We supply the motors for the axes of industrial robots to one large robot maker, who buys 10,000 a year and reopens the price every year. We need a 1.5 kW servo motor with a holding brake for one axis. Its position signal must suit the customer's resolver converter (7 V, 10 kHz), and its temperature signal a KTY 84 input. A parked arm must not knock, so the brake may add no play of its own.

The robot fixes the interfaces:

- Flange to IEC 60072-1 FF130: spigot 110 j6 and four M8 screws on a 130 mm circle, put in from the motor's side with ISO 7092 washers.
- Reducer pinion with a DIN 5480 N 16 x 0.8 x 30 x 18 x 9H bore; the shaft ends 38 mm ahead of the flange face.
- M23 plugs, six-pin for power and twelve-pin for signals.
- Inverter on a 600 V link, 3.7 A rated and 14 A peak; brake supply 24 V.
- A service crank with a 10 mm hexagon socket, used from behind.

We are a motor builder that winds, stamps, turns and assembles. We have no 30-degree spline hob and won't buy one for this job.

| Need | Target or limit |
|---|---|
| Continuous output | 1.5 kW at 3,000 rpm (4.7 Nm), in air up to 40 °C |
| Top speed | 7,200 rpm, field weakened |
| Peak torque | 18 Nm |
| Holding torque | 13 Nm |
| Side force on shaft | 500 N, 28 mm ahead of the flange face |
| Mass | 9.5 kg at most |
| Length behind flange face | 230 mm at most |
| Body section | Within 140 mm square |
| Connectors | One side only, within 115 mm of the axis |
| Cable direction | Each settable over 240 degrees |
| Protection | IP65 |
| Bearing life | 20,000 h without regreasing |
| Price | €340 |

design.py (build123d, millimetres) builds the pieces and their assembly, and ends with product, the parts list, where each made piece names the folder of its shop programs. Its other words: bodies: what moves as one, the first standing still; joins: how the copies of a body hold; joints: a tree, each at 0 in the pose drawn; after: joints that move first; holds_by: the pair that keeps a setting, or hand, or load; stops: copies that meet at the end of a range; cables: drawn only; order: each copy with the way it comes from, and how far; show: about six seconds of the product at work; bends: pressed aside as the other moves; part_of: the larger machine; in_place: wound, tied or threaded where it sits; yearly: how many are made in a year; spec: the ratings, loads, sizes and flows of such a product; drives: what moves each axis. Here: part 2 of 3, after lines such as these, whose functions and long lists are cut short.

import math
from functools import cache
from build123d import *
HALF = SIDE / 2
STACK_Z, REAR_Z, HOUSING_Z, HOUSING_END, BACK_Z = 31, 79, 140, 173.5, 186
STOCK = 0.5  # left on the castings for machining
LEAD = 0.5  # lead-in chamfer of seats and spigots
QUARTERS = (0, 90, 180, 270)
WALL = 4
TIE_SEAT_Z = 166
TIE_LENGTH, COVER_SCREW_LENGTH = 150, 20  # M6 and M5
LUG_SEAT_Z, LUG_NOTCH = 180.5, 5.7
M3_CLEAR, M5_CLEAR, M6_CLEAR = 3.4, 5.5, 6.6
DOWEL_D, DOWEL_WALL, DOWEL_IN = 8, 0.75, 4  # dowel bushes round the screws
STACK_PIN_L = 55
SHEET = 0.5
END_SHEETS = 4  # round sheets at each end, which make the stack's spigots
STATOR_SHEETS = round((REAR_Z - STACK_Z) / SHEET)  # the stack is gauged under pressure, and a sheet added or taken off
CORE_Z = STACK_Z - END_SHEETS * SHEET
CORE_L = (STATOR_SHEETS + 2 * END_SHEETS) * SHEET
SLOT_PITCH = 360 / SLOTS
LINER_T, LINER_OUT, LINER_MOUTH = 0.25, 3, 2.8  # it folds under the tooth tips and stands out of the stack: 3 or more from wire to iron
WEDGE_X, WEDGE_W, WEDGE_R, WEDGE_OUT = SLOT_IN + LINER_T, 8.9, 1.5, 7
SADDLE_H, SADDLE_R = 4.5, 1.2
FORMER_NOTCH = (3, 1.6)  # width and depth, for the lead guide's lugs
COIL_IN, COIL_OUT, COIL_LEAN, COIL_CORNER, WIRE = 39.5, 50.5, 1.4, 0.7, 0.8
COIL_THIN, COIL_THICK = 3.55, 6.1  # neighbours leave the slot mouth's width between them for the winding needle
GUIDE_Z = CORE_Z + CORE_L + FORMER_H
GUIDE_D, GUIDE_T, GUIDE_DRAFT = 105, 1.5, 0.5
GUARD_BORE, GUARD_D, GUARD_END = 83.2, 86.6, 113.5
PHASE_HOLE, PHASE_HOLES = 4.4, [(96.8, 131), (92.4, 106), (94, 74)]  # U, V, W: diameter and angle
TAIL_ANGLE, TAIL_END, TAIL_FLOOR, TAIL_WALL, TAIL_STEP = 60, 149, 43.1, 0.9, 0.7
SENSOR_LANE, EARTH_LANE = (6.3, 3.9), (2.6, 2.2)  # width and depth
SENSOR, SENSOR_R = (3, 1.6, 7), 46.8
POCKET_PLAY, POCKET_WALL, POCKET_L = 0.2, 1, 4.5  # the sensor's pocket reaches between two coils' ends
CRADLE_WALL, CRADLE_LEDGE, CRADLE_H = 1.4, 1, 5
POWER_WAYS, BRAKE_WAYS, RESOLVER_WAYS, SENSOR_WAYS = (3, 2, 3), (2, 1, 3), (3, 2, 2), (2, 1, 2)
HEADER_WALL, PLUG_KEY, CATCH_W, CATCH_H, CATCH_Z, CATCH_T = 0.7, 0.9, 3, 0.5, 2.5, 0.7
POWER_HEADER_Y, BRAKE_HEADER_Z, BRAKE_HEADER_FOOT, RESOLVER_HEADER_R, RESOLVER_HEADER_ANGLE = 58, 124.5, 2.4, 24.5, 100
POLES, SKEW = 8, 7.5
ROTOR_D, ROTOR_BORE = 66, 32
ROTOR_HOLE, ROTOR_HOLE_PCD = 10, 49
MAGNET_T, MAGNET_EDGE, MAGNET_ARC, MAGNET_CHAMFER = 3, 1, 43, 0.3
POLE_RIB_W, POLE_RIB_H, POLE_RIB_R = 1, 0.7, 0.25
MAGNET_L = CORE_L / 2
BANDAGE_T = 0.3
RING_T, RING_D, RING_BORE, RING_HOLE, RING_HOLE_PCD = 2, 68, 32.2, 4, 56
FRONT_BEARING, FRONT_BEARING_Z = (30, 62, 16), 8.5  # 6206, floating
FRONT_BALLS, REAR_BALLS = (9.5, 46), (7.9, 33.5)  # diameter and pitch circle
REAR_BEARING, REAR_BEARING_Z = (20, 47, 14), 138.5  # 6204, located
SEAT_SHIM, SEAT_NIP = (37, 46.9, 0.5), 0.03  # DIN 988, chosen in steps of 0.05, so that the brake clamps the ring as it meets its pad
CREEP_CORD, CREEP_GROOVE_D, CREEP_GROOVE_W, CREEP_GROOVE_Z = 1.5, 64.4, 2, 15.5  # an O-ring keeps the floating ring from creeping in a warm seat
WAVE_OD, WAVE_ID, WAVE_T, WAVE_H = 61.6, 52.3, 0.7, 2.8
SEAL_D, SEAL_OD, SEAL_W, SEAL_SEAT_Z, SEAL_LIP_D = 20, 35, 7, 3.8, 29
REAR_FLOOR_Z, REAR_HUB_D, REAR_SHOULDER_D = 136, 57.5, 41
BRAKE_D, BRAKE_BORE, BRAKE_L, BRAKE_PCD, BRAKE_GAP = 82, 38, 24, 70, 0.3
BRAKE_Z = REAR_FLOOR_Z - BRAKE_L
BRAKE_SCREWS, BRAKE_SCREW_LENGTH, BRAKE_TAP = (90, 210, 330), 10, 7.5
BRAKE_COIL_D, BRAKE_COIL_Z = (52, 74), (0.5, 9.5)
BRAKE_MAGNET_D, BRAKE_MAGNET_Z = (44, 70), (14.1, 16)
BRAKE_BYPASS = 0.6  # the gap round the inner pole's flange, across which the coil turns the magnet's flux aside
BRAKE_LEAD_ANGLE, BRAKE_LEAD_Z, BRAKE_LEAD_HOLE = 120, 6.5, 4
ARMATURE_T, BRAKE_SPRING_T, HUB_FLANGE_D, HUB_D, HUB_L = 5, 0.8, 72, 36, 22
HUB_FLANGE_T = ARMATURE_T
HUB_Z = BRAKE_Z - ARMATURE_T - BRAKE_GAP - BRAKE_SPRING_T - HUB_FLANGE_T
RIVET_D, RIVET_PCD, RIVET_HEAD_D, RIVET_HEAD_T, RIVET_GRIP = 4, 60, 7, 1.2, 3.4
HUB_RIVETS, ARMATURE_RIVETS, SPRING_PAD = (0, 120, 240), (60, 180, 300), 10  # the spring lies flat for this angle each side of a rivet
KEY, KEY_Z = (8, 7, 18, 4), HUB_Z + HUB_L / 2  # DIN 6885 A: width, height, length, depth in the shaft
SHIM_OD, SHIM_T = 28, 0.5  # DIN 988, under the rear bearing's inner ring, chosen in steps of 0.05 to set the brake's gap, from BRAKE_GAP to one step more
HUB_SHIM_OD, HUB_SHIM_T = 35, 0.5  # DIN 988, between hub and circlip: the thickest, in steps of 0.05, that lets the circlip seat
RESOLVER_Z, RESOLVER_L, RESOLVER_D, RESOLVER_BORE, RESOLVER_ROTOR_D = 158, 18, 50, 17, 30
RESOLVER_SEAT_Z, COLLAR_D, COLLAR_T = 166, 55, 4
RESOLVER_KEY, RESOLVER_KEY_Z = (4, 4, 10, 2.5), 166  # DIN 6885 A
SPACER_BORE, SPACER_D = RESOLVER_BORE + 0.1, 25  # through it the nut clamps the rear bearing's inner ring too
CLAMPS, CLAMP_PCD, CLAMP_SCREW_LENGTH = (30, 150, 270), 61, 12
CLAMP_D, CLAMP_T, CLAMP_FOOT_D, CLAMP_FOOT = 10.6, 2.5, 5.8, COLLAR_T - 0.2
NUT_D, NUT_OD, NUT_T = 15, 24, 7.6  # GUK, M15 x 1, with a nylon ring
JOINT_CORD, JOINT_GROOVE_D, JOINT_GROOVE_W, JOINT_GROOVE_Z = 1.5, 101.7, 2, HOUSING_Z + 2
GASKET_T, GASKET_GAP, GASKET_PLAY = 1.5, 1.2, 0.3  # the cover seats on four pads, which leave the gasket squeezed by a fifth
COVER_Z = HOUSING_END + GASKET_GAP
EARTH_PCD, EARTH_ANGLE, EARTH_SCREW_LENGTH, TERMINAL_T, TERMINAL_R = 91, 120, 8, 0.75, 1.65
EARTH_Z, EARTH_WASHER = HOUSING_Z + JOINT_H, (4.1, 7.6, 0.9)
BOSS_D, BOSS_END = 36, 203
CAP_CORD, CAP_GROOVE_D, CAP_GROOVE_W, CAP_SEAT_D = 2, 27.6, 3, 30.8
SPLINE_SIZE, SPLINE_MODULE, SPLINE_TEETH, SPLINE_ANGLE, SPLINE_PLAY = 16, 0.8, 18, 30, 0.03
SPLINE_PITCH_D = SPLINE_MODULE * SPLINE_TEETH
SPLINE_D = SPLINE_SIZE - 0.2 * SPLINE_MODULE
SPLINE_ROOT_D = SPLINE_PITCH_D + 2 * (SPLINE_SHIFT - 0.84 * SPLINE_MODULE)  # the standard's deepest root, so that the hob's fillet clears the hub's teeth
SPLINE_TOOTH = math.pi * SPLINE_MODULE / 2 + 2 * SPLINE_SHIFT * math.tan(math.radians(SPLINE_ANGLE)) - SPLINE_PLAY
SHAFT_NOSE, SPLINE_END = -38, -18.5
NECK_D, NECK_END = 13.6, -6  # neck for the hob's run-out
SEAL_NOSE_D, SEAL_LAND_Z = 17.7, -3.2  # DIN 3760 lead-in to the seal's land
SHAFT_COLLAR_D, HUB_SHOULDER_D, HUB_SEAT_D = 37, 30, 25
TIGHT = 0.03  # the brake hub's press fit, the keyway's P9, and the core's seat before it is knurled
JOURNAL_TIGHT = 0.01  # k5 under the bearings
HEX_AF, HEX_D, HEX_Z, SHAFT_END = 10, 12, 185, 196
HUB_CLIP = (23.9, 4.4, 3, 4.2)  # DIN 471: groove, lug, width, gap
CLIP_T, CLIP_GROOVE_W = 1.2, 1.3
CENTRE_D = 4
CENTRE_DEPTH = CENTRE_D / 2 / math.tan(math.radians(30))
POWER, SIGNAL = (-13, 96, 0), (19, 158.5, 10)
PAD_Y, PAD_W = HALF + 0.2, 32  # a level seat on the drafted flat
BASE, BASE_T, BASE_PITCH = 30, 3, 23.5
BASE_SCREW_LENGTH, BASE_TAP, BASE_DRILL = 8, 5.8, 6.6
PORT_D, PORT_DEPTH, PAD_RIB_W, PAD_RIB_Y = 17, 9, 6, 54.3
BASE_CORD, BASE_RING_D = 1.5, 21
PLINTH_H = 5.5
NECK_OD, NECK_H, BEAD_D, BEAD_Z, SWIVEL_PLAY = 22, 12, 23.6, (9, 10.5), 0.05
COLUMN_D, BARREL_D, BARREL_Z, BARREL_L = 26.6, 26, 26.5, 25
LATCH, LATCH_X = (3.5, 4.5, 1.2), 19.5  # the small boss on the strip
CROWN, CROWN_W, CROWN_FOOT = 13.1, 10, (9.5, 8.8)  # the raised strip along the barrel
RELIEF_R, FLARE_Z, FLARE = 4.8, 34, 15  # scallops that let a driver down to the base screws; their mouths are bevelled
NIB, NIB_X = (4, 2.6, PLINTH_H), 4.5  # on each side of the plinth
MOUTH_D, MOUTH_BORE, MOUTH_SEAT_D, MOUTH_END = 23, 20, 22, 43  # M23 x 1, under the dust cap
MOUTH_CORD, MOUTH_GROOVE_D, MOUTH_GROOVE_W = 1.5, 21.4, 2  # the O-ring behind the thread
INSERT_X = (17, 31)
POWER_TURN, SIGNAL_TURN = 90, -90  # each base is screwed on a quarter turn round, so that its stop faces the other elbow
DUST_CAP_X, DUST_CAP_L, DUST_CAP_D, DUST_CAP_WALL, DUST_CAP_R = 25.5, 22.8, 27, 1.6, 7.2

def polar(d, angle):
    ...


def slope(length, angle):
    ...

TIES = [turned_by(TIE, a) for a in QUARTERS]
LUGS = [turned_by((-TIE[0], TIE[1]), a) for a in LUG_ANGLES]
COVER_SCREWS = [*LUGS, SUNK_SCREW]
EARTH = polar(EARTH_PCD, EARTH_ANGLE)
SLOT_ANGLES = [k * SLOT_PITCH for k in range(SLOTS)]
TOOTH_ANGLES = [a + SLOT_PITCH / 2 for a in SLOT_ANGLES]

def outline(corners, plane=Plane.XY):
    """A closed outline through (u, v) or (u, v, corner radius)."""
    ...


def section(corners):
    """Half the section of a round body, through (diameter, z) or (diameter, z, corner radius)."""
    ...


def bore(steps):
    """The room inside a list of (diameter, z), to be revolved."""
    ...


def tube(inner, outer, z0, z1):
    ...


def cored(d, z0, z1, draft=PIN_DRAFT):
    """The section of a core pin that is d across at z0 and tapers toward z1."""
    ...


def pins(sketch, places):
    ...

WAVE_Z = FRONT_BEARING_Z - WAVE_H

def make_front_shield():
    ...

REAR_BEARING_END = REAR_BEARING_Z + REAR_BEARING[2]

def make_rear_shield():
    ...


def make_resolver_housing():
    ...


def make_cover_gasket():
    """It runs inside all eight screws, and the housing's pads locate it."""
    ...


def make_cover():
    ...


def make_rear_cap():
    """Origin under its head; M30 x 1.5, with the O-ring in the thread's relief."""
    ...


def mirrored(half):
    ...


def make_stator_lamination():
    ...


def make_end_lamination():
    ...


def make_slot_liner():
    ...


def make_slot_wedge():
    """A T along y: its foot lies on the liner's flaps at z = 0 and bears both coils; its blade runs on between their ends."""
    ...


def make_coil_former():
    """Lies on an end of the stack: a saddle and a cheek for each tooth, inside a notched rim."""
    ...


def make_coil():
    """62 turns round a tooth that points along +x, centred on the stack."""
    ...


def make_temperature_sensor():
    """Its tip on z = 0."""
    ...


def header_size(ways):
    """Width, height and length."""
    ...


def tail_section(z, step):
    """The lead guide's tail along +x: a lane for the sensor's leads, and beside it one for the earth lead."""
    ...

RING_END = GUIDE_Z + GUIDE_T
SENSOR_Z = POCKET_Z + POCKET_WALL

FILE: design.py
def make_lead_guide():
    """It shuts every lead off from the turning brake, carries the power and sensor headers, and walls the sensor off from the winding."""
    width, depth, length = header_size(POWER_WAYS)
    ledge, stop_z = POWER_HEADER_Y - length, TAIL_END - header_size(SENSOR_WAYS)[2]
    pocket = [size + 2 * POCKET_PLAY for size in SENSOR[:2]]
    with BuildPart() as tail:
        loft([tail_section(z, TAIL_STEP) for z in (GUIDE_Z, stop_z)])
        loft([tail_section(z, 0) for z in (stop_z, TAIL_END)])
        with BuildSketch(Plane.XY.offset(GUIDE_Z)), Locations((SENSOR_R, 0)):
            RectangleRounded(*[size + 2 * POCKET_WALL for size in pocket], POCKET_WALL + 0.5)
        extrude(amount=-POCKET_L, taper=1)
    with BuildPart() as guide:
        lean = 2 * slope(GUARD_END - RING_END, GUIDE_DRAFT)
        revolve(bore([(GUIDE_D, GUIDE_Z), (GUIDE_D, RING_END), (GUARD_D, RING_END, 0.5), (GUARD_D - lean, GUARD_END)]), Axis.Z)
        add(tail.part.rotate(Axis.Z, TAIL_ANGLE))
        revolve(cored(GUARD_BORE, GUIDE_Z, TAIL_END, -GUIDE_DRAFT), Axis.Z, mode=Mode.SUBTRACT)
        # the power header lies on two ledges, between two cheeks
        with BuildSketch(Plane.XY.offset(GUIDE_Z)), Locations((POWER[0], ledge - CRADLE_WALL)):
            Rectangle(width + 2 * CRADLE_WALL, CRADLE_WALL + CRADLE_H, align=(Align.CENTER, Align.MIN))
        extrude(amount=GUIDE_T)
        cheek = [(0, CRADLE_H), (0, 0), (-CRADLE_LEDGE, 0), (-CRADLE_LEDGE, -CRADLE_WALL), (CRADLE_WALL, -CRADLE_WALL), (CRADLE_WALL, CRADLE_H)]
        with BuildSketch(Plane.XY.offset(RING_END)):
            for side in (-1, 1):
                Polygon([(POWER[0] + side * (width / 2 + x), ledge + y) for x, y in cheek[::side]], align=None)
        extrude(amount=depth, taper=GUIDE_DRAFT)
        with BuildSketch(Plane.XY.offset(GUIDE_Z)), PolarLocations(GUIDE_D / 2 - 0.8, 4):
            Rectangle(1.4, FORMER_NOTCH[0] - 0.2)
        extrude(amount=0.2 - FORMER_NOTCH[1])
        with BuildSketch(Plane.XY.offset(SENSOR_Z)), Locations(Rot(0, 0, TAIL_ANGLE) * Pos(SENSOR_R, 0)):
            RectangleRounded(*pocket, 0.5)
        extrude(amount=RING_END - SENSOR_Z, taper=-1, mode=Mode.SUBTRACT)
        add(pins(bore([(PHASE_HOLE, GUIDE_Z), (PHASE_HOLE, RING_END)]), [polar(*place) for place in PHASE_HOLES]), mode=Mode.SUBTRACT)
    return guide.part


def dowel_bush(length):
    """As it sits in its hole; it is 0.5 larger when free."""
    with BuildPart() as bush:
        inner = DOWEL_D - 2 * DOWEL_WALL
        revolve(section([(inner, 0), (DOWEL_D - 0.7, 0), (DOWEL_D, 1), (DOWEL_D, length - 1), (DOWEL_D - 0.7, length), (inner, length)]), Axis.Z)
        Box(1, DOWEL_D, length, align=(Align.CENTER, Align.MAX, Align.MIN), mode=Mode.SUBTRACT)
    return bush.part


def make_stack_pin():
    return dowel_bush(STACK_PIN_L)


def make_dowel_bush():
    return dowel_bush(2 * DOWEL_IN)


# Rotor

COLLAR_Z = FRONT_BEARING_Z + FRONT_BEARING[2]
CORE_SEAT = (CORE_Z - RING_T, CORE_Z + CORE_L + RING_T)
JOURNAL_Z = WAVE_Z + 1.5
FRONT_JOURNAL_D, REAR_JOURNAL_D = FRONT_BEARING[0] + JOURNAL_TIGHT, REAR_BEARING[0] + JOURNAL_TIGHT
HUB_CLIP_Z, SHIM_Z, JOURNAL_END = HUB_Z + HUB_L + HUB_SHIM_T, REAR_BEARING_Z - SHIM_T, REAR_BEARING_END - 0.5
HUB_GROOVE_Z = HUB_CLIP_Z + CLIP_T - CLIP_GROOVE_W  # the closed brake pulls the hub to the rear, so the circlip lies on the groove's rear flank
SPACER_L = RESOLVER_Z - REAR_BEARING_END
THREAD_Z = RESOLVER_Z + RESOLVER_L
RELIEF_D, RELIEF_W = NUT_D - 1.6, 2
RELIEF_Z = THREAD_Z - RELIEF_W
KEYS = [(KEY, HUB_SEAT_D, KEY_Z), (RESOLVER_KEY, RESOLVER_BORE, RESOLVER_KEY_Z)]
SHAFT_FRONT = [
    (SPLINE_D - 2, SHAFT_NOSE), (SPLINE_D, SHAFT_NOSE + 1), (SPLINE_D, SPLINE_END - 2), (NECK_D, SPLINE_END + 2), (NECK_D, NECK_END, 1.5),
    (SEAL_NOSE_D, NECK_END), (SEAL_D, SEAL_LAND_Z), (SEAL_D, JOURNAL_Z), (FRONT_BEARING[0] - 1, JOURNAL_Z), (FRONT_JOURNAL_D, JOURNAL_Z + 1),
    (FRONT_JOURNAL_D, COLLAR_Z), (SHAFT_COLLAR_D, COLLAR_Z),
]
SHAFT_REAR = [
    (HEX_D - 2, SHAFT_END), (HEX_D, SHAFT_END - 1), (HEX_D, HEX_Z), (NUT_D - 1.6, HEX_Z), (NUT_D, HEX_Z - 0.8), (NUT_D, RELIEF_Z),
    (RESOLVER_BORE - 0.8, RELIEF_Z), (RESOLVER_BORE - 0.02, RELIEF_Z - 0.5), (RESOLVER_BORE - 0.02, JOURNAL_END),
    (REAR_BEARING[0] - 0.6, JOURNAL_END), (REAR_JOURNAL_D, JOURNAL_END - 0.6), (REAR_JOURNAL_D, SHIM_Z),
    (HUB_SEAT_D - 0.6, SHIM_Z), (HUB_SEAT_D + TIGHT, SHIM_Z - 0.6), (HUB_SEAT_D + TIGHT, HUB_Z),
    (HUB_SHOULDER_D - 0.6, HUB_Z), (HUB_SHOULDER_D, HUB_Z - 0.3), (HUB_SHOULDER_D, CORE_SEAT[1] + 3),
    (ROTOR_BORE + TIGHT, CORE_SEAT[1] + 0.5), (ROTOR_BORE + TIGHT, CORE_SEAT[0]), (SHAFT_COLLAR_D, CORE_SEAT[0]),
]


def spline_half_tooth(d):
    """Half the angle that a tooth takes at that diameter, in radians."""

    def involute(diameter):
        pressure = math.acos(SPLINE_PITCH_D * math.cos(math.radians(SPLINE_ANGLE)) / diameter)
        return math.tan(pressure) - pressure

    return SPLINE_TOOTH / SPLINE_PITCH_D + involute(SPLINE_PITCH_D) - involute(d)


def spline_gap():
    """One gap between the involute teeth, along +x."""
    out_r = SPLINE_D / 2 + 0.1
    side = [polar(d, 180 / SPLINE_TEETH - math.degrees(spline_half_tooth(d))) for d in (SPLINE_ROOT_D, SPLINE_ROOT_D / 2 + out_r, 2 * out_r)]
    other = [(x, -y) for x, y in side]
    with BuildSketch() as gap:
        with BuildLine():
            ThreePointArc(*side)
            ThreePointArc(*other)
            Line(side[0], other[0])
            Polyline(side[-1], (out_r + 1, 0), other[-1])
        make_face()
    return gap.sketch


def keyway_floor(key, d, z):
    return Plane((0, d / 2 - key[3], z), x_dir=(0, 0, 1), z_dir=(0, 1, 0))


def make_shaft():
    with BuildPart() as shaft:
        revolve(section([(0, SHAFT_NOSE + CENTRE_DEPTH), (CENTRE_D, SHAFT_NOSE), *SHAFT_FRONT, *SHAFT_REAR[::-1], (CENTRE_D, SHAFT_END),
            (0, SHAFT_END - CENTRE_DEPTH)]), Axis.Z)
        revolve(tube(HUB_CLIP[0], ROTOR_BORE, HUB_GROOVE_Z, HUB_GROOVE_Z + CLIP_GROOVE_W), Axis.Z, mode=Mode.SUBTRACT)
        revolve(tube(RELIEF_D, RESOLVER_BORE, RELIEF_Z, RELIEF_Z + RELIEF_W), Axis.Z, mode=Mode.SUBTRACT)
        with BuildSketch(Plane.XY.offset(SHAFT_NOSE)):
            with PolarLocations(0, SPLINE_TEETH):
                add(spline_gap())
        extrude(amount=SPLINE_END + 2 - SHAFT_NOSE, mode=Mode.SUBTRACT)
        for key, d, z in KEYS:
            with BuildSketch(keyway_floor(key, d, z)):
                SlotOverall(key[2], key[0] - TIGHT)
            extrude(amount=key[1], mode=Mode.SUBTRACT)
        with BuildSketch(Plane.XY.offset(HEX_Z + 1)):
            Circle(HEX_D)
            RegularPolygon(HEX_AF / 2, 6, major_radius=False, mode=Mode.SUBTRACT)
        extrude(amount=SHAFT_END - HEX_Z, mode=Mode.SUBTRACT)
    return shaft.part


def holed_disc(blank, middle, thickness, hole, pcd, start=0):
    with BuildPart() as disc:
        with BuildSketch():
            add(blank)
            Circle(middle / 2, mode=Mode.SUBTRACT)
            with PolarLocations(pcd / 2, POLES, start):
                Circle(hole / 2, mode=Mode.SUBTRACT)
        extrude(amount=thickness)
    return disc.part


def rotor_blank():
    """A rib on each side of a magnet's seat."""
    with BuildSketch() as blank:
        with Locations(Rot(0, 0, 180 / POLES)):
            Circle(ROTOR_D / 2)
        with PolarLocations(ROTOR_D / 2, POLES, 180 / POLES):
            Rectangle(2 * POLE_RIB_H, POLE_RIB_W)
        fillet(blank.vertices(), POLE_RIB_R)
    return blank.sketch


def make_rotor_lamination():
    """Its holes lie half the skew off the poles: stacked on pins, the sheets that are turned over give the second row its skew."""
    return holed_disc(rotor_blank(), ROTOR_BORE, SHEET, ROTOR_HOLE, ROTOR_HOLE_PCD, SKEW / 2)


def make_balancing_ring():
    """Its holes take the balancing putty, and its rim stops the magnets."""
    return holed_disc(Circle(RING_D / 2), RING_BORE, RING_T, RING_HOLE, RING_HOLE_PCD)


def make_bearing_spacer():
    with BuildPart() as spacer:
        revolve(section([(SPACER_BORE + 0.6, 0), (SPACER_D - 0.6, 0), (SPACER_D, 0.3), (SPACER_D, SPACER_L - 0.3), (SPACER_D - 0.6, SPACER_L),
            (SPACER_BORE, SPACER_L), (SPACER_BORE, 0.3)]), Axis.Z)
    return spacer.part


def magnet_back():
    """Three points of a magnet's outer arc."""
    edge = ROTOR_D + 2 * MAGNET_EDGE
    return polar(edge, -MAGNET_ARC / 2), polar(ROTOR_D + 2 * MAGNET_T, 0), polar(edge, MAGNET_ARC / 2)


def make_magnet():
    seat, back = [polar(ROTOR_D, a) for a in (-MAGNET_ARC / 2, 0, MAGNET_ARC / 2)], magnet_back()
    with BuildPart() as magnet:
        with BuildSketch() as loaf:
            with BuildLine():
                ThreePointArc(*seat)
                ThreePointArc(*back)
                Line(seat[0], back[0])
                Line(seat[-1], back[-1])
            make_face()
            chamfer(loaf.vertices().group_by(Axis.X)[0], MAGNET_CHAMFER)
        extrude(amount=MAGNET_L)
    return magnet.part


def make_bandage():
    """Glass tape, drawn taut from crown to crown of one row of magnets."""
    r = Edge.make_three_point_arc(*magnet_back()).radius
    with BuildPart() as bandage:
        with BuildSketch():
            for grow, mode in ((BANDAGE_T, Mode.ADD), (0, Mode.SUBTRACT)):
                hull = outline([polar(ROTOR_D + 2 * (MAGNET_T - r), 360 * k / POLES) for k in range(POLES)])
                add(Face(hull.wire().offset_2d(r + grow)), mode=mode)
        extrude(amount=MAGNET_L)
    return bandage.part


# Bought parts


def bearing_ring(size, outer):
    """The inner ring, or the outer ring with its shields, still solid between them."""
    d, od, w = size
    land, rim, c = d + (od - d) * 0.3, od - (od - d) * 0.22, 0.6
    with BuildPart() as ring:
        if outer:
            revolve(section([(land + 0.6, 0.5), (rim, 0.5), (rim, 0), (od - 2 * c, 0), (od, c), (od, w - c), (od - 2 * c, w), (rim, w), (rim, w - 0.5),
                (land + 0.6, w - 0.5)]), Axis.Z)
        else:
            revolve(section([(d, c), (d + 2 * c, 0), (land, 0), (land, w), (d + 2 * c, w), (d, w - c)]), Axis.Z)
    return ring.part


def bearing_inner(size, ball, pcd):
    with BuildPart() as ring:
        add(bearing_ring(size, False))
        with Locations((0, 0, size[2] / 2)):
            Torus(pcd / 2, ball / 2 + 0.04, mode=Mode.SUBTRACT)
    return ring.part


def bearing_outer(size, ball, pcd):
    d, od, w = size
    with BuildPart() as ring:
        add(bearing_ring(size, True))
        revolve(tube(d, pcd + 0.7 * ball, 2, w - 2), Axis.Z, mode=Mode.SUBTRACT)
        with Locations((0, 0, w / 2)):
            Torus(pcd / 2, ball / 2)
    return ring.part


def make_wave_washer():
    wave, turns = (WAVE_H - WAVE_T) / 2, range(0, 360, 10)
    inner, outer = (Edge.make_spline([(*polar(d, a), wave + wave * math.cos(math.radians(3 * a))) for a in turns], periodic=True) for d in (WAVE_ID, WAVE_OD))
    with BuildPart() as washer:
        extrude(Face.make_surface_from_curves(inner, outer), WAVE_T, dir=(0, 0, 1))
    return washer.part


def make_shaft_seal():
    """Its air side lies on z = 0, and the sprung lip faces the gearbox at +z."""
    r, h, w = SEAL_D / 2, (SEAL_OD - SEAL_D) / 2, SEAL_W
    ring = [(0.93, 0), (1, 0.1), (1, 0.9), (0.93, 1), (0.76, 1), (0.72, 0.95), (0.72, 0.28)]
    lip = [(0.3, 0.28), (0.25, 0.42), (0.3, 0.56), (0.3, 0.76), (0.36, 0.8), (0.36, 0.88), (0.3, 0.95), (0.23, 0.95), (0, 0.72), (0.205, 0.28), (0.22, 0)]
    with BuildPart() as seal:
        with BuildSketch(Plane.XZ):
            add(outline([(r + a * h, b * w) for a, b in ring] + [(r + a * w, b * w) for a, b in lip]))
            with Locations((r + 0.34 * w, 0.66 * w)):
                Circle(0.07 * w)
        revolve(axis=Axis.Z)
    return seal.part


def circlip(groove, lug, width, gap):
    inner, across = groove / 2, gap / 2 + 2
    with BuildPart() as ring:
        with BuildSketch() as flat:
            with Locations((0, 0.2 * width)):
                Circle(inner + 0.8 * width)
            with Locations((-across, -0.6 * inner), (across, -0.6 * inner)):
                Rectangle(4, inner + lug, align=(Align.CENTER, Align.MAX))
            Circle(inner + lug, mode=Mode.INTERSECT)
            Circle(inner, mode=Mode.SUBTRACT)
            Rectangle(gap, inner + 2 * lug, align=(Align.CENTER, Align.MAX), mode=Mode.SUBTRACT)
            fillet(flat.vertices(), 0.15 * width)
            down = math.sqrt((inner + lug - 2) ** 2 - across**2)
            with Locations((-across, -down), (across, -down)):
                Circle(1, mode=Mode.SUBTRACT)
        extrude(amount=CLIP_T)
    return ring.part


def o_ring(inner, cord):
    with BuildPart() as ring:
        Torus((inner + cord) / 2, cord / 2)
    return ring.part


def cap_screw(d, length):
    """ISO 4762."""
    head, key = {3: (5.5, 2.5), 4: (7, 3), 5: (8.5, 4), 6: (10, 5)}[d]
    with BuildPart() as screw:
        revolve(bore([(0.76 * d, -length), (d, 0.12 * d - length), (d, 0), (head, 0), (head, 0.9 * d), (head - 0.2 * d, d)]), Axis.Z)
        with BuildSketch(Plane.XY.offset(d)):
            RegularPolygon(key / 2, 6, major_radius=False)
        extrude(amount=-0.55 * d, mode=Mode.SUBTRACT)
    return screw.part


def parallel_key(width, height, length, _):
    with BuildPart() as key:
        with BuildSketch():
            SlotOverall(length, width)
        extrude(amount=height)
        chamfer(key.edges().group_by(Axis.Z)[0] + key.edges().group_by(Axis.Z)[-1], 0.04 * width)
    return key.part


def hub_keyway(key, d, length):
    with BuildPart() as keyway:
        Box(key[0], d / 2 + key[1] - key[3] + 0.3, length, align=(Align.CENTER, Align.MIN, Align.MIN))
    return keyway.part


def make_brake_body():
    """The outer pole, a cup with its rim on z = 0; its spigot clamps the rear bearing's outer ring."""
    spigot, end, floor = REAR_BEARING[1] - 0.05, BRAKE_L + REAR_BEARING_Z - REAR_FLOOR_Z, BRAKE_MAGNET_Z[1]
    with BuildPart() as body:
        revolve(section([(BRAKE_COIL_D[1], 0), (BRAKE_D - 1, 0), (BRAKE_D, 0.5), (BRAKE_D, BRAKE_L - 0.5), (BRAKE_D - 1, BRAKE_L), (spigot, BRAKE_L),
            (spigot, end - LEAD), (spigot - 2 * LEAD, end), (REAR_SHOULDER_D, end), (REAR_SHOULDER_D, BRAKE_L), (BRAKE_BORE, BRAKE_L), (BRAKE_BORE, floor),
            (BRAKE_COIL_D[1], floor)]), Axis.Z)
        with Locations(*[(*polar(BRAKE_PCD, a), BRAKE_L) for a in BRAKE_SCREWS]):
            Cylinder(2.5, BRAKE_TAP, align=(Align.CENTER, Align.CENTER, Align.MAX), mode=Mode.SUBTRACT)  # M5
        with BuildSketch(Plane((*polar(BRAKE_COIL_D[1] - 2, BRAKE_LEAD_ANGLE), BRAKE_LEAD_Z), z_dir=polar(2, BRAKE_LEAD_ANGLE))):
            Circle(BRAKE_LEAD_HOLE / 2)
        extrude(amount=BRAKE_D / 4, mode=Mode.SUBTRACT)
    return body.part


def make_brake_pole():
    """The inner pole; only the magnet lies between its flange and the cup, so the flux closes through the armature."""
    flange = BRAKE_COIL_D[1] - 2 * BRAKE_BYPASS
    with BuildPart() as pole:
        revolve(section([(BRAKE_BORE, 0), (BRAKE_COIL_D[0], 0), (BRAKE_COIL_D[0], BRAKE_COIL_Z[1]), (flange, BRAKE_COIL_Z[1]), (flange, BRAKE_MAGNET_Z[0]),
            (BRAKE_BORE, BRAKE_MAGNET_Z[0])]), Axis.Z)
    return pole.part


def make_brake_coil():
    with BuildPart() as coil:
        revolve(tube(*BRAKE_COIL_D, *BRAKE_COIL_Z), Axis.Z)
    return coil.part


def make_brake_magnet():
    """Magnetised along z."""
    with BuildPart() as magnet:
        revolve(tube(*BRAKE_MAGNET_D, *BRAKE_MAGNET_Z), Axis.Z)
    return magnet.part


def rivet_holes(z, own, others):
    """In a plate that meets the spring at z and lies below it: sunk holes for its own rivets, and room for the heads of the other plate's."""
    sunk = [(RIVET_D, z), (RIVET_D, z - RIVET_GRIP), (RIVET_HEAD_D, z - RIVET_GRIP), (RIVET_HEAD_D, z - ARMATURE_T)]
    recess = [(RIVET_HEAD_D + 1, z), (RIVET_HEAD_D + 1, z - RIVET_HEAD_T - 0.3)]
    return pins(bore(sunk), [polar(RIVET_PCD, a) for a in own]) + pins(bore(recess), [polar(RIVET_PCD, a) for a in others])


def make_brake_hub():
    with BuildPart() as hub:
        revolve(section([(HUB_SEAT_D + 2 * LEAD, 0), (HUB_FLANGE_D - 4, 0), (HUB_FLANGE_D, 2), (HUB_FLANGE_D, HUB_FLANGE_T), (HUB_D, HUB_FLANGE_T),
            (HUB_D, HUB_L - LEAD), (HUB_D - 2 * LEAD, HUB_L), (HUB_SEAT_D, HUB_L), (HUB_SEAT_D, LEAD)]), Axis.Z)
        add(hub_keyway(KEY, HUB_SEAT_D, HUB_L), mode=Mode.SUBTRACT)
        add(rivet_holes(HUB_FLANGE_T, HUB_RIVETS, ARMATURE_RIVETS), mode=Mode.SUBTRACT)
    return hub.part


def make_brake_spring():
    """Flat when free; the closed armature bends it across the gap at every second rivet."""
    span = ARMATURE_RIVETS[0]

    def lift(angle):
        along = (abs((angle + span) % (2 * span) - span) - SPRING_PAD) / (span - 2 * SPRING_PAD)
        return BRAKE_GAP * (1 - math.cos(math.pi * min(max(along, 0), 1))) / 2

    rims = [Edge.make_spline([(*polar(d, a), lift(a)) for a in range(0, 360, 5)], periodic=True) for d in (2 * RIVET_PCD - HUB_FLANGE_D, HUB_FLANGE_D)]
    with BuildPart() as spring:
        extrude(Face.make_surface_from_curves(*rims), BRAKE_SPRING_T, dir=(0, 0, 1))
        with PolarLocations(RIVET_PCD / 2, len(HUB_RIVETS + ARMATURE_RIVETS)):
            Cylinder(RIVET_D / 2, ARMATURE_T, mode=Mode.SUBTRACT)
    return spring.part


def make_brake_armature():
    """Its face lies on z = 0, and its back toward +z."""
    with BuildPart() as armature:
        revolve(tube(HUB_D + 0.1, BRAKE_D - 2, 0, ARMATURE_T), Axis.Z)
        add(rivet_holes(ARMATURE_T, ARMATURE_RIVETS, HUB_RIVETS), mode=Mode.SUBTRACT)
    return armature.part


def make_brake_rivet():
    """As set: the spring lies on z = 0, the plate below it."""
    top, end = BRAKE_SPRING_T + RIVET_HEAD_T, -RIVET_GRIP - RIVET_HEAD_T
    with BuildPart() as rivet:
        revolve(bore([(RIVET_HEAD_D, top, 0.6), (RIVET_HEAD_D, BRAKE_SPRING_T), (RIVET_D, BRAKE_SPRING_T), (RIVET_D, -RIVET_GRIP),
            (RIVET_HEAD_D - 0.6, -RIVET_GRIP), (RIVET_HEAD_D - 0.6, end, 0.6)]), Axis.Z)
    return rivet.part


def keyed_nose(ways, play):
    """The section of a plug's nose; one corner is cut, so that it enters one way only."""
    x, y = (size / 2 - HEADER_WALL - play for size in header_size(ways)[:2])
    return outline([(-x, -y), (x - PLUG_KEY, -y), (x, PLUG_KEY - y), (x, y), (-x, y)])


def header(ways):
    """Its mouth on z = 0, and the catch on +y; the contacts are left undrawn."""
    width, height, length = header_size(ways)
    with BuildPart() as housing:
        Box(width, height, length, align=(Align.CENTER, Align.CENTER, Align.MAX))
        extrude(keyed_nose(ways, 0), 2 * ways[2] + 0.2, dir=(0, 0, -1), mode=Mode.SUBTRACT)
        extrude(outline([(height / 2, -CATCH_Z), (height / 2 + CATCH_H, -CATCH_Z), (height / 2, 1.5 - CATCH_Z)], Plane.YZ), CATCH_W / 2, both=True)
    return housing.part


def plug_length(ways):
    return 2 * ways[2] + 1


def plug(ways):
    """As it sits in its header."""
    width, height, _ = header_size(ways)
    top, end, hook = height / 2 + 0.05, plug_length(ways), -CATCH_Z - 0.05
    arm, back = top + CATCH_H, top + CATCH_H + CATCH_T
    with BuildPart() as housing:
        Box(width - 1, height - 1, end, align=(Align.CENTER, Align.CENTER, Align.MIN))
        extrude(keyed_nose(ways, 0.05), 2 * ways[2], dir=(0, 0, -1))
        chamfer(housing.faces().sort_by(Axis.Z)[0].edges(), 0.3)
        latch = [(0, end), (back, end), (back, hook - 1.2), (arm, hook - 1.2), (top, hook - 0.3), (top, hook), (arm, hook), (arm, end - 1), (0, end - 1)]
        extrude(outline(latch, Plane.YZ), CATCH_W / 2, both=True)
    return housing.part


def make_brake_header():
    """Its foot sits on the brake's cup and covers the outlet of the coil's leads."""
    width, height, length = header_size(BRAKE_WAYS)
    axis = -height / 2 - BRAKE_HEADER_FOOT - BRAKE_D / 2
    with BuildPart() as housing:
        add(header(BRAKE_WAYS))
        with BuildSketch(Plane.XY.offset(-length)):
            with Locations((0, -height / 2)):
                Rectangle(width, height, align=(Align.CENTER, Align.MAX))
            with Locations((0, axis)):
                Circle(BRAKE_D / 2, mode=Mode.SUBTRACT)
        extrude(amount=length + BRAKE_HEADER_Z - BRAKE_Z - BRAKE_LEAD_Z + BRAKE_LEAD_HOLE)
    return housing.part


def make_resolver_stator():
    seat, pilot, inner = RESOLVER_SEAT_Z - RESOLVER_Z, RESOLVER_D - 0.03, RESOLVER_ROTOR_D + 0.6
    with BuildPart() as stator:
        revolve(section([(pilot - 5, 0), (pilot - 1, 0), (pilot, 0.5), (pilot, seat), (COLLAR_D, seat), (COLLAR_D, seat + COLLAR_T), (pilot, seat + COLLAR_T),
            (pilot, RESOLVER_L - 1), (inner, RESOLVER_L - 1), (inner, 5), (pilot - 5, 5)]), Axis.Z)
    return stator.part


def make_resolver_winding():
    with BuildPart() as winding:
        revolve(section([(RESOLVER_ROTOR_D + 2, 5), (RESOLVER_ROTOR_D + 2, 0.5, 2), (RESOLVER_D - 6, 0.5, 2), (RESOLVER_D - 6, 5)]), Axis.Z)
    return winding.part


def make_resolver_rotor():
    with BuildPart() as rotor:
        revolve(section([(RESOLVER_BORE + 0.6, 0), (SPACER_D, 0), (SPACER_D, 1.5), (RESOLVER_ROTOR_D, 1.5, 1), (RESOLVER_ROTOR_D, RESOLVER_L - 1.5, 1),
            (SPACER_D, RESOLVER_L - 1.5), (SPACER_D, RESOLVER_L), (RESOLVER_BORE, RESOLVER_L), (RESOLVER_BORE, 0.3)]), Axis.Z)
        add(hub_keyway(RESOLVER_KEY, RESOLVER_BORE, RESOLVER_L), mode=Mode.SUBTRACT)
    return rotor.part


def make_resolver_nut():
    crown, body = NUT_OD - 3.2, NUT_T - 2.6
    with BuildPart() as nut:
        revolve(section([(NUT_D, 0), (crown, 0), (NUT_OD, 1), (NUT_OD, body), (crown, body), (crown, NUT_T, 1), (NUT_D, NUT_T)]), Axis.Z)
        with PolarLocations(NUT_OD / 2, 4):
            Box(3, 4, NUT_T, align=(Align.CENTER, Align.CENTER, Align.MIN), mode=Mode.SUBTRACT)
    return nut.part


CLAMP_SIDE = [(CLAMP_FOOT_D - 0.4, -CLAMP_FOOT), (CLAMP_FOOT_D, 0.2 - CLAMP_FOOT), (CLAMP_FOOT_D, 0), (CLAMP_D, 0), (CLAMP_D, CLAMP_T)]


def make_resolver_clamp():
    """Its head bears on the resolver's collar, at z = 0; its foot stops short of the shield, and props it as the screw draws it down."""
    with BuildPart() as clamp:
        revolve(section([(M3_CLEAR, -CLAMP_FOOT), *CLAMP_SIDE, (M3_CLEAR, CLAMP_T)]), Axis.Z)
    return clamp.part


def washer(inner, outer, thickness):
    with BuildPart() as ring:
        revolve(tube(inner, outer, 0, thickness), Axis.Z)
    return ring.part


def make_earth_washer():
    """DIN 127 B, pressed flat."""
    with BuildPart() as ring:
        add(washer(*EARTH_WASHER))
        with Locations(Location((EARTH_WASHER[1] / 2, 0, EARTH_WASHER[2] / 2), (30, 0, 0))):
            Box(EARTH_WASHER[1] / 2, 0.3, 4 * EARTH_WASHER[2], mode=Mode.SUBTRACT)
    return ring.part

def make_earth_lug():
    """Crimp ring terminal M4; the wire leaves along +x."""
    with BuildPart() as lug:
        with BuildSketch():
            Circle(4)
            with Locations((3.4, 0)):
                Rectangle(6.8, 2.8)
            Circle(2.15, mode=Mode.SUBTRACT)
        extrude(amount=TERMINAL_T)
        with BuildSketch(Plane.YZ.offset(6.2)), Locations((0, TERMINAL_R)):
            Circle(TERMINAL_R)
            Circle(0.9, mode=Mode.SUBTRACT)
        extrude(amount=4.8)
    return lug.part


# Connectors: origin under the base, the mouth toward +x

STOP_H, STOP_ARC = 2, 45
ALONG_BARREL = Plane((0, 0, BARREL_Z), x_dir=(0, 0, 1), z_dir=(1, 0, 0))


def swivel_neck(play):
    """The neck on which the elbow turns, with the bead that keeps it on."""
    neck, bead, z0, z1 = NECK_OD + 2 * play, BEAD_D + 2 * play, BEAD_Z[0] - play, BEAD_Z[1] + play
    return [(neck, PLINTH_H), (neck, z0), (bead, z0), (bead, z1), (neck, z1)]


def swivel_stop(angle, inner, outer):
    """A lug on the neck, or the one in the elbow that meets it."""
    with BuildPart() as lug:
        revolve(tube(inner, outer, NECK_H, NECK_H + STOP_H), Axis.Z, STOP_ARC)
    return Rot(0, 0, angle - STOP_ARC / 2) * lug.part


def make_connector_base():
    with BuildPart() as base:
        with BuildSketch():
            RectangleRounded(BASE, BASE, 3)
            with GridLocations(BASE_PITCH, BASE_PITCH, 2, 2):
                Circle(M3_CLEAR / 2, mode=Mode.SUBTRACT)
        extrude(amount=BASE_T)
        chamfer(base.faces().sort_by(Axis.Z)[-1].outer_wire().edges(), 0.4)
        revolve(bore([(COLUMN_D + 0.6, BASE_T), (COLUMN_D + 0.6, PLINTH_H - LEAD), (COLUMN_D, PLINTH_H), *swivel_neck(0), (NECK_OD, NECK_H)]), Axis.Z)
        with Locations(*[(NIB_X, side * COLUMN_D / 2, 0) for side in (-1, 1)]):
            Box(*NIB, align=(Align.CENTER, Align.CENTER, Align.MIN))
        Hole(PORT_D / 2)
        revolve(tube(BASE_RING_D - 0.4, BASE_RING_D + 3.8, 0, 0.75 * BASE_CORD), Axis.Z, mode=Mode.SUBTRACT)
        add(swivel_stop(180, PORT_D + 1, NECK_OD))
    return base.part


def make_connector_elbow():
    with BuildPart() as barrel:
        with BuildSketch(ALONG_BARREL.offset(BARREL_L)):
            Circle(BARREL_D / 2)
            add(outline(mirrored([CROWN_FOOT[::-1], (CROWN, CROWN_W / 2)])))
        extrude(amount=-BARREL_L - COLUMN_D)
        chamfer(barrel.faces().sort_by(Axis.X)[-1].edges(), 0.5)
        with BuildSketch():
            Circle(COLUMN_D / 2)
            Rectangle(BARREL_L, COLUMN_D, align=(Align.MIN, Align.CENTER))
        extrude(amount=2 * BARREL_Z, mode=Mode.INTERSECT)
        scallop = bore([(2 * RELIEF_R, 0), (2 * RELIEF_R, FLARE_Z), (2 * (RELIEF_R + slope(CROWN, FLARE)), FLARE_Z + CROWN)])
        add(pins(scallop, [(BASE_PITCH / 2, side * BASE_PITCH / 2) for side in (-1, 1)]), mode=Mode.SUBTRACT)
    with BuildPart() as elbow:
        revolve(bore([(COLUMN_D, PLINTH_H + SWIVEL_PLAY), (COLUMN_D, BARREL_Z - 1)]), Axis.Z)
        add(barrel.part)
        with Locations((LATCH_X, 0, BARREL_Z + CROWN)):
            Box(*LATCH)
        roof = NECK_H + STOP_H + 2 * SWIVEL_PLAY
        way_up = [(NECK_OD + 2 * SWIVEL_PLAY, roof), (PORT_D + 2, roof), (PORT_D + 2, BARREL_Z + 2), (PORT_D - 4, BARREL_Z + 6)]
        revolve(bore([*swivel_neck(SWIVEL_PLAY), *way_up]), Axis.Z, mode=Mode.SUBTRACT)
        add(ALONG_BARREL * pins(bore([(13.5, 0), (13.5, INSERT_X[0] - 1), (MOUTH_BORE, INSERT_X[0]), (MOUTH_SEAT_D, INSERT_X[0]), (MOUTH_SEAT_D, BARREL_L)]),
            [(0, 0)])[0], mode=Mode.SUBTRACT)
        add(Pos(0, 0, 0.15) * swivel_stop(0, PORT_D + 2.2, NECK_OD + 1))
    return elbow.part


def make_connector_mouth():
    """Along +z; M23 x 1, with the key that codes the plug."""
    with BuildPart() as mouth:
        revolve(section([(MOUTH_BORE, INSERT_X[0]), (MOUTH_SEAT_D, INSERT_X[0]), (MOUTH_SEAT_D, BARREL_L), (BARREL_D - 1, BARREL_L), (BARREL_D - 1, BARREL_L + 2),
            (MOUTH_GROOVE_D, BARREL_L + 2), (MOUTH_GROOVE_D, BARREL_L + 2 + MOUTH_GROOVE_W), (MOUTH_D, BARREL_L + 2 + MOUTH_GROOVE_W), (MOUTH_D, MOUTH_END - 0.7),
            (MOUTH_D - 1.4, MOUTH_END), (MOUTH_BORE, MOUTH_END)]), Axis.Z)
        with Locations((MOUTH_BORE / 2, 0, INSERT_X[1])):
            Box(2, 2, MOUTH_END - INSERT_X[1] - 1, align=(Align.CENTER, Align.CENTER, Align.MIN))
    return mouth.part


POWER_PINS = [polar(9, 60 * k + 30) for k in range(6)]
SIGNAL_PINS = [polar(10.4, 40 * k + 20) for k in range(9)] + [polar(3.8, 120 * k) for k in range(3)]


def connector_insert(places, d):
    with BuildPart() as insert:
        with BuildSketch(Plane.XY.offset(INSERT_X[0])):
            Circle(MOUTH_BORE / 2)
            with Locations(*places):
                Circle(d / 2, mode=Mode.SUBTRACT)
        extrude(amount=INSERT_X[1] - INSERT_X[0])
    return insert.part


def connector_pin(d):
    with BuildPart() as pin:
        revolve(section([(0, INSERT_X[0]), (d, INSERT_X[0]), (d, MOUTH_END - 3, 0.4 * d), (0, MOUTH_END - 3)]), Axis.Z)
    return pin.part


def make_dust_cap():
    """Open at z = 0; its flared lip lies over the mouth's collar, and it grips the thread."""
    grip, lip, top = MOUTH_D - 0.3, BARREL_D - 0.6, DUST_CAP_L
    with BuildPart() as cap:
        revolve(section([(lip, 0), (lip + 2 * DUST_CAP_WALL, 0), (DUST_CAP_D, 4, 8), (DUST_CAP_D - 0.6, top, DUST_CAP_R), (0, top), (0, top - DUST_CAP_WALL),
            (grip - 0.3, top - DUST_CAP_WALL, DUST_CAP_R - 3), (grip, 4), (lip - 0.2, 1.8)]), Axis.Z)
    return cap.part


MOTOR = Plane((0, 0, HALF), x_dir=(0, -1, 0), z_dir=(-1, 0, 0)).location


def on_axis(z, angle=0, x=0, y=0, flip=False):
    """A place in the motor; flip turns the piece's +z toward the flange."""
    return MOTOR * Pos(x, y, z) * Rot(0, 0, angle) * Rot(180 * flip, 0, 0)


def on_pad(connector, swivelled=False):
    x, z, angle = connector
    return Location((-z, -x, HALF + PAD_Y), (0, 0, angle * swivelled - 90))


def in_barrel(connector):
    return on_pad(connector, True) * ALONG_BARREL.location


def world(x, y, z):
    return list((MOTOR * Pos(x, y, z)).position)


def heading(x, y, z):
    return list((Vector(world(x, y, z)) - MOTOR.position).normalized())


def facing(angle, r, z, x_dir, z_dir):
    """A header's place: its mouth at that radius and z, its axes given along the radius, round the shaft and along it."""
    return on_axis(z, angle) * Plane((r, 0, 0), x_dir=x_dir, z_dir=z_dir).location


EARTH_PLACE = on_axis(EARTH_Z, EARTH_ANGLE - 90, *EARTH)
COIL_END_Z = CORE_Z + CORE_L + SADDLE_H
SENSOR_PLACE = on_axis(SENSOR_Z, TAIL_ANGLE) * Pos(SENSOR_R, 0)
WEDGE_PLACE = Plane((WEDGE_X, 0, 0), x_dir=(0, 1, 0), z_dir=(1, 0, 0)).location
POWER_HEADER = MOTOR * Plane((POWER[0], POWER_HEADER_Y, RING_END + header_size(POWER_WAYS)[1] / 2), x_dir=(1, 0, 0), z_dir=(0, 1, 0)).location
SENSOR_HEADER = facing(TAIL_ANGLE, TAIL_FLOOR + 0.05 + header_size(SENSOR_WAYS)[1] / 2, TAIL_END, (0, -1, 0), (0, 0, 1))
BRAKE_HEADER = facing(BRAKE_LEAD_ANGLE, BRAKE_D / 2 + BRAKE_HEADER_FOOT + header_size(BRAKE_WAYS)[1] / 2, BRAKE_HEADER_Z, (0, 1, 0), (0, 0, -1))
RESOLVER_HEADER = facing(RESOLVER_HEADER_ANGLE, RESOLVER_HEADER_R, RESOLVER_Z + RESOLVER_L - 1 + header_size(RESOLVER_WAYS)[1] / 2, (0, 1, 0), (1, 0, 0))


if __name__ == "__main__":
    stator_sheet, end_sheet, rotor_sheet = make_stator_lamination(), make_end_lamination(), make_rotor_lamination()
    liner, wedge, former, coil = make_slot_liner(), make_slot_wedge(), make_coil_former(), make_coil()
    magnet, bandage, ring, clamp = make_magnet(), make_bandage(), make_balancing_ring(), make_resolver_clamp()
    stack_pin, bush, rivet = make_stack_pin(), make_dowel_bush(), make_brake_rivet()
    tie_screw, cover_screw, brake_screw = cap_screw(6, TIE_LENGTH), cap_screw(5, COVER_SCREW_LENGTH), cap_screw(5, BRAKE_SCREW_LENGTH)
    base_screw, clamp_screw = cap_screw(3, BASE_SCREW_LENGTH), cap_screw(3, CLAMP_SCREW_LENGTH)
    elbow, mouth, dust_cap, base_ring = make_connector_elbow(), make_connector_mouth(), make_dust_cap(), o_ring(BASE_RING_D, BASE_CORD)
    power_pin, signal_pin, mouth_ring = connector_pin(2), connector_pin(1), o_ring(MOUTH_GROOVE_D - 0.4, MOUTH_CORD)
    rows = [(CORE_Z, 0), (CORE_Z + MAGNET_L, SKEW)]
    assembly = Compound(children=[
        MOTOR * make_front_shield(),  # Front shield-1
        *[on_axis(STACK_Z + k * SHEET) * stator_sheet for k in range(STATOR_SHEETS)],  # Stator lamination
        *[on_axis(z + k * SHEET) * end_sheet for z in (CORE_Z, REAR_Z) for k in range(END_SHEETS)],  # End lamination
        *[on_axis((STACK_Z + REAR_Z - STACK_PIN_L) / 2, 0, *p) * stack_pin for p in TIES[::2]],  # Stack pin
        *[on_axis(CORE_Z - LINER_OUT, a) * liner for a in SLOT_ANGLES],  # Slot liner
        *[on_axis(CORE_Z + CORE_L / 2, a) * WEDGE_PLACE * wedge for a in SLOT_ANGLES],  # Slot wedge
        on_axis(CORE_Z, flip=True) * former,  # Coil former-1
        on_axis(CORE_Z + CORE_L) * former,  # Coil former-2
        *[on_axis(CORE_Z + CORE_L / 2, a) * coil for a in TOOTH_ANGLES],  # Coil
        MOTOR * make_lead_guide(),  # Lead guide-1
        SENSOR_PLACE * make_temperature_sensor(),  # Temperature sensor-1
        POWER_HEADER * header(POWER_WAYS),  # Power header-1
        POWER_HEADER * plug(POWER_WAYS),  # Power plug-1
        SENSOR_HEADER * header(SENSOR_WAYS),  # Sensor header-1
        SENSOR_HEADER * plug(SENSOR_WAYS),  # Sensor plug-1
        MOTOR * make_rear_shield(),  # Rear shield-1
        MOTOR * make_resolver_housing(),  # Resolver housing-1
        on_axis((HOUSING_END + COVER_Z - GASKET_T) / 2) * make_cover_gasket(),  # Cover gasket-1
        MOTOR * make_cover(),  # Cover-1
        on_axis(BOSS_END) * make_rear_cap(),  # Rear cap-1
        on_axis(BOSS_END - CAP_GROOVE_W / 2) * o_ring(CAP_GROOVE_D - 0.6, CAP_CORD),  # Cap O ring-1
        on_axis(JOINT_GROOVE_Z + JOINT_GROOVE_W / 2) * o_ring(JOINT_GROOVE_D - 0.7, JOINT_CORD),  # Housing O ring-1
        *[on_axis(HOUSING_Z - DOWEL_IN, 0, *p) * bush for p in TIES[::2]],  # Dowel bush
        *[on_axis(HOUSING_END - DOWEL_IN, 0, *p) * bush for p in LUGS[::2]],  # Dowel bush
        *[on_axis(TIE_SEAT_Z, 0, *p) * tie_screw for p in TIES],  # Tie screw
        *[on_axis(LUG_SEAT_Z, 0, *p) * cover_screw for p in COVER_SCREWS],  # Cover screw
        MOTOR * make_shaft(),  # Shaft-1
        *[on_axis(CORE_Z + k * SHEET) * rotor_sheet for k in range(round(MAGNET_L / SHEET))],  # Rotor lamination
        *[on_axis(CORE_Z + MAGNET_L + (k + 1) * SHEET, SKEW, flip=True) * rotor_sheet for k in range(round(MAGNET_L / SHEET))],  # Rotor lamination
        *[on_axis(z) * ring for z in (CORE_SEAT[0], CORE_SEAT[1] - RING_T)],  # Balancing ring
        *[on_axis(z, a + 360 * k / POLES) * magnet for z, a in rows for k in range(POLES)],  # Magnet
        *[on_axis(z, a) * bandage for z, a in rows],  # Bandage
        on_axis(FRONT_BEARING_Z) * bearing_inner(FRONT_BEARING, *FRONT_BALLS),  # Front bearing inner-1
        on_axis(FRONT_BEARING_Z) * bearing_outer(FRONT_BEARING, *FRONT_BALLS),  # Front bearing outer-1
        on_axis(REAR_BEARING_Z) * bearing_inner(REAR_BEARING, *REAR_BALLS),  # Rear bearing inner-1
        on_axis(REAR_BEARING_Z) * bearing_outer(REAR_BEARING, *REAR_BALLS),  # Rear bearing outer-1
        on_axis(WAVE_Z) * make_wave_washer(),  # Wave washer-1
        on_axis(SEAL_SEAT_Z, flip=True) * make_shaft_seal(),  # Shaft seal-1
        on_axis(CREEP_GROOVE_Z + CREEP_GROOVE_W / 2) * o_ring(FRONT_BEARING[1] - 0.5, CREEP_CORD),  # Bearing O ring-1
        on_axis(SHIM_Z) * washer(REAR_BEARING[0] + 0.1, SHIM_OD, SHIM_T),  # Shim-1
        on_axis(REAR_BEARING_END) * washer(*SEAT_SHIM),  # Seat shim-1
        on_axis(REAR_BEARING_END) * make_bearing_spacer(),  # Bearing spacer-1
        on_axis(HUB_Z + HUB_L) * washer(HUB_SEAT_D + 0.1, HUB_SHIM_OD, HUB_SHIM_T),  # Hub shim-1
        on_axis(HUB_CLIP_Z) * circlip(*HUB_CLIP),  # Hub circlip-1
        MOTOR * keyway_floor(*KEYS[0]).location * parallel_key(*KEY),  # Key-1
        MOTOR * keyway_floor(*KEYS[1]).location * parallel_key(*RESOLVER_KEY),  # Resolver key-1
        on_axis(BRAKE_Z) * make_brake_body(),  # Brake body-1
        on_axis(BRAKE_Z) * make_brake_pole(),  # Brake pole-1
        on_axis(BRAKE_Z) * make_brake_coil(),  # Brake coil-1
        on_axis(BRAKE_Z) * make_brake_magnet(),  # Brake magnet-1
        BRAKE_HEADER * make_brake_header(),  # Brake header-1
        BRAKE_HEADER * plug(BRAKE_WAYS),  # Brake plug-1
        on_axis(HUB_Z) * make_brake_hub(),  # Brake hub-1
        on_axis(HUB_Z + HUB_FLANGE_T) * make_brake_spring(),  # Brake spring-1
        on_axis(BRAKE_Z, flip=True) * make_brake_armature(),  # Brake armature-1
        *[on_axis(HUB_Z + HUB_FLANGE_T, 0, *polar(RIVET_PCD, a)) * rivet for a in HUB_RIVETS],  # Brake rivet
        *[on_axis(BRAKE_Z - ARMATURE_T, 0, *polar(RIVET_PCD, a), flip=True) * rivet for a in ARMATURE_RIVETS],  # Brake rivet
        *[on_axis(HOUSING_Z + STOCK, 0, *polar(BRAKE_PCD, a)) * brake_screw for a in BRAKE_SCREWS],  # Brake screw
        on_axis(RESOLVER_Z) * make_resolver_stator(),  # Resolver stator-1
        on_axis(RESOLVER_Z) * make_resolver_winding(),  # Resolver winding-1
        on_axis(RESOLVER_Z) * make_resolver_rotor(),  # Resolver rotor-1
        RESOLVER_HEADER * header(RESOLVER_WAYS),  # Resolver header-1
        RESOLVER_HEADER * plug(RESOLVER_WAYS),  # Resolver plug-1
        on_axis(THREAD_Z) * make_resolver_nut(),  # Resolver nut-1
        *[on_axis(RESOLVER_SEAT_Z + COLLAR_T, 0, *polar(CLAMP_PCD, a)) * clamp for a in CLAMPS],  # Resolver clamp
        *[on_axis(RESOLVER_SEAT_Z + COLLAR_T + CLAMP_T, 0, *polar(CLAMP_PCD, a)) * clamp_screw for a in CLAMPS],  # Clamp screw
        EARTH_PLACE * make_earth_lug(),  # Earth lug-1
        EARTH_PLACE * Pos(0, 0, TERMINAL_T) * make_earth_washer(),  # Earth washer-1
        EARTH_PLACE * Pos(0, 0, TERMINAL_T + EARTH_WASHER[2]) * cap_screw(4, EARTH_SCREW_LENGTH),  # Earth screw-1
        on_pad(POWER) * Rot(0, 0, POWER_TURN) * make_connector_base(),  # Power base-1
        on_pad(POWER, True) * elbow,  # Power elbow-1
        in_barrel(POWER) * mouth,  # Power mouth-1
        in_barrel(POWER) * connector_insert(POWER_PINS, 2),  # Power insert-1
        *[in_barrel(POWER) * Pos(*p) * power_pin for p in POWER_PINS],  # Power pin
        on_pad(SIGNAL) * Rot(0, 0, SIGNAL_TURN) * make_connector_base(),  # Signal base-1
        on_pad(SIGNAL, True) * elbow,  # Signal elbow-1
        in_barrel(SIGNAL) * mouth,  # Signal mouth-1
        in_barrel(SIGNAL) * connector_insert(SIGNAL_PINS, 1),  # Signal insert-1
        *[in_barrel(SIGNAL) * Pos(*p) * signal_pin for p in SIGNAL_PINS],  # Signal pin
        *[on_pad(c) * Pos(0, 0, 0.375 * BASE_CORD) * base_ring for c in (POWER, SIGNAL)],  # Base O ring
        *[on_pad(c) * p * Pos(0, 0, BASE_T) * base_screw for c in (POWER, SIGNAL) for p in GridLocations(BASE_PITCH, BASE_PITCH, 2, 2)],  # Base screw
        *[in_barrel(c) * Pos(0, 0, BARREL_L + 2 + MOUTH_GROOVE_W / 2) * mouth_ring for c in (POWER, SIGNAL)],  # Mouth O ring
        *[in_barrel(c) * Pos(0, 0, DUST_CAP_X) * dust_cap for c in (POWER, SIGNAL)],  # Dust cap
    ])


def copies(name, count):
    return [f"{name}-{k + 1}" for k in range(count)]


def via(place, way):
    """A point of a cable inside the motor."""
    return ["frame", world(*place), heading(*way)]


def round_the_shaft(d, angle, z, rise=0, way=1):
    return via((*polar(d, angle), z), (*polar(2, angle + 90 * way), rise))


def on_coil(d):
    """The z of a coil's rear end at that diameter."""
    return COIL_END_Z + COIL_THIN + (COIL_THICK - COIL_THIN) * (d / 2 - COIL_IN) / (COIL_OUT - COIL_LEAN - COIL_IN)


COLUMN_SHIFT = 2.2  # the leads rise on the side away from the barrel, to ease their bend


def to_pin(connector, body, pin):
    """Up through the port and the elbow's column, and round into a contact's crimp barrel."""
    column, barrel = on_pad(connector, True) * Pos(-pin[0] - COLUMN_SHIFT, -pin[1], 0), in_barrel(connector) * Pos(*pin)
    rising = [["frame", list((column * Pos(0, 0, z)).position), [0, 0, 1]] for z in (-WALL, NECK_H)]
    return rising + [[body, list((barrel * Pos(0, 0, x)).position), list(Plane(barrel).z_dir)] for x in (INSERT_X[0] - 5, INSERT_X[0])]


def lead(d, colour, *through):
    return {"d": d, "finish": f"{colour} plastic", "through": list(through)}


def point(place, at, way, body="frame"):
    """A point of a cable in the axes of a place."""
    return [body, list((place * Pos(*at)).position), list(((place * Pos(*way)).position - place.position).normalized())]


def contacts(ways):
    """Row by row, beginning at the catch."""
    across, rows, pitch = ways
    return [((k - (across - 1) / 2) * pitch, ((rows - 1) / 2 - row) * pitch) for row in range(rows) for k in range(across)]


def at_header(place, ways, k, way=1):
    return point(place, (*contacts(ways)[k], -header_size(ways)[2]), (0, 0, way))


def at_plug(place, ways, k, way=1):
    return point(place, (*contacts(ways)[k], plug_length(ways)), (0, 0, way))


def link(colour, d, start, end):
    """A sleeved wire from one coil's rear end to another's."""
    steps = round((end - start) / 20)
    arc = [round_the_shaft(d, start + (end - start) * k / steps, LINK_Z) for k in range(1, steps)]
    return lead(1.2, colour, round_the_shaft(d, start, on_coil(d) + 0.4, 0.2), *arc, round_the_shaft(d, end, on_coil(d) + 0.4, -0.2))


def pigtail(turn, k, pin):
    """From the power plug to a contact, coiled in the elbow's column: it draws out for plugging, and winds up as the elbow swivels."""
    column, start = on_pad(POWER, True), PIGTAIL_START + 60 * turn
    (x, y), steps = polar(PIGTAIL_D - 0.5, start - 70), round((PIGTAIL_END - start) / 90)
    coil = [point(column, (x, y - 1, NECK_H), (*polar(2, start + 20), 1.75))]
    for step in range(steps + 1):
        angle = start + (PIGTAIL_END - start) * step / steps
        at, way = (*polar(PIGTAIL_D, angle), PIGTAIL_Z + PIGTAIL_PITCH * (angle - start) / 360), (*polar(PIGTAIL_D, angle + 90), PIGTAIL_PITCH / math.tau)
        coil.append(point(column, at, way, "power elbow" if 2 * step > steps else "frame"))
    return [at_plug(POWER_HEADER, POWER_WAYS, k), *coil, point(in_barrel(POWER), (*POWER_PINS[pin], INSERT_X[0]), (0, 0, 1), "power elbow")]


LINK_Z = GUIDE_Z - 0.7
PIGTAIL_D, PIGTAIL_PITCH, PIGTAIL_Z, PIGTAIL_START, PIGTAIL_END = 14, 9, 16.5, 110, 660
PHASES = [("black", 135, 96.8), ("brown", 105, 92.4), ("grey", 75, 88)]  # U, V, W: first coil, and the diameter on which its links lie
PHASE_ROUTES = [[round_the_shaft(89, 120, RING_END + 3.5, way=-1)], [], [round_the_shaft(89, 82, RING_END + 4), round_the_shaft(88.6, 97, RING_END + 2.4)]]
STAR_D = 84
POWER_LEADS = [(1.3, "black"), (1.3, "brown"), (1.3, "grey"), (1.2, "red"), (1.2, "blue"), (1.3, "green")]  # the earth is green and yellow
phase_leads = [
    lead(*POWER_LEADS[k], via((*polar(*hole), on_coil(hole[0])), (0, 0, 1)), *route, at_header(POWER_HEADER, POWER_WAYS, k))
    for k, (hole, route) in enumerate(zip(PHASE_HOLES, PHASE_ROUTES))
]
coil_links = [link(colour, d, first + a + 4, first + a + 86) for colour, first, d in PHASES for a in QUARTERS[:3]]
star_links = [link("white", STAR_D, a, a + SLOT_PITCH) for a in (-SLOT_PITCH / 2, SLOT_PITCH / 2)]
power_pigtails = [lead(*POWER_LEADS[k], *pigtail(turn, k, pin)) for turn, (k, pin) in enumerate(((2, 5), (1, 0), (0, 1), (3, 4), (4, 2), (5, 3)))]
TAIL = on_axis(0, TAIL_ANGLE)
earth_lane = (TAIL_FLOOR + 1.2, (SENSOR_LANE[0] + EARTH_LANE[0]) / 2 + TAIL_WALL)
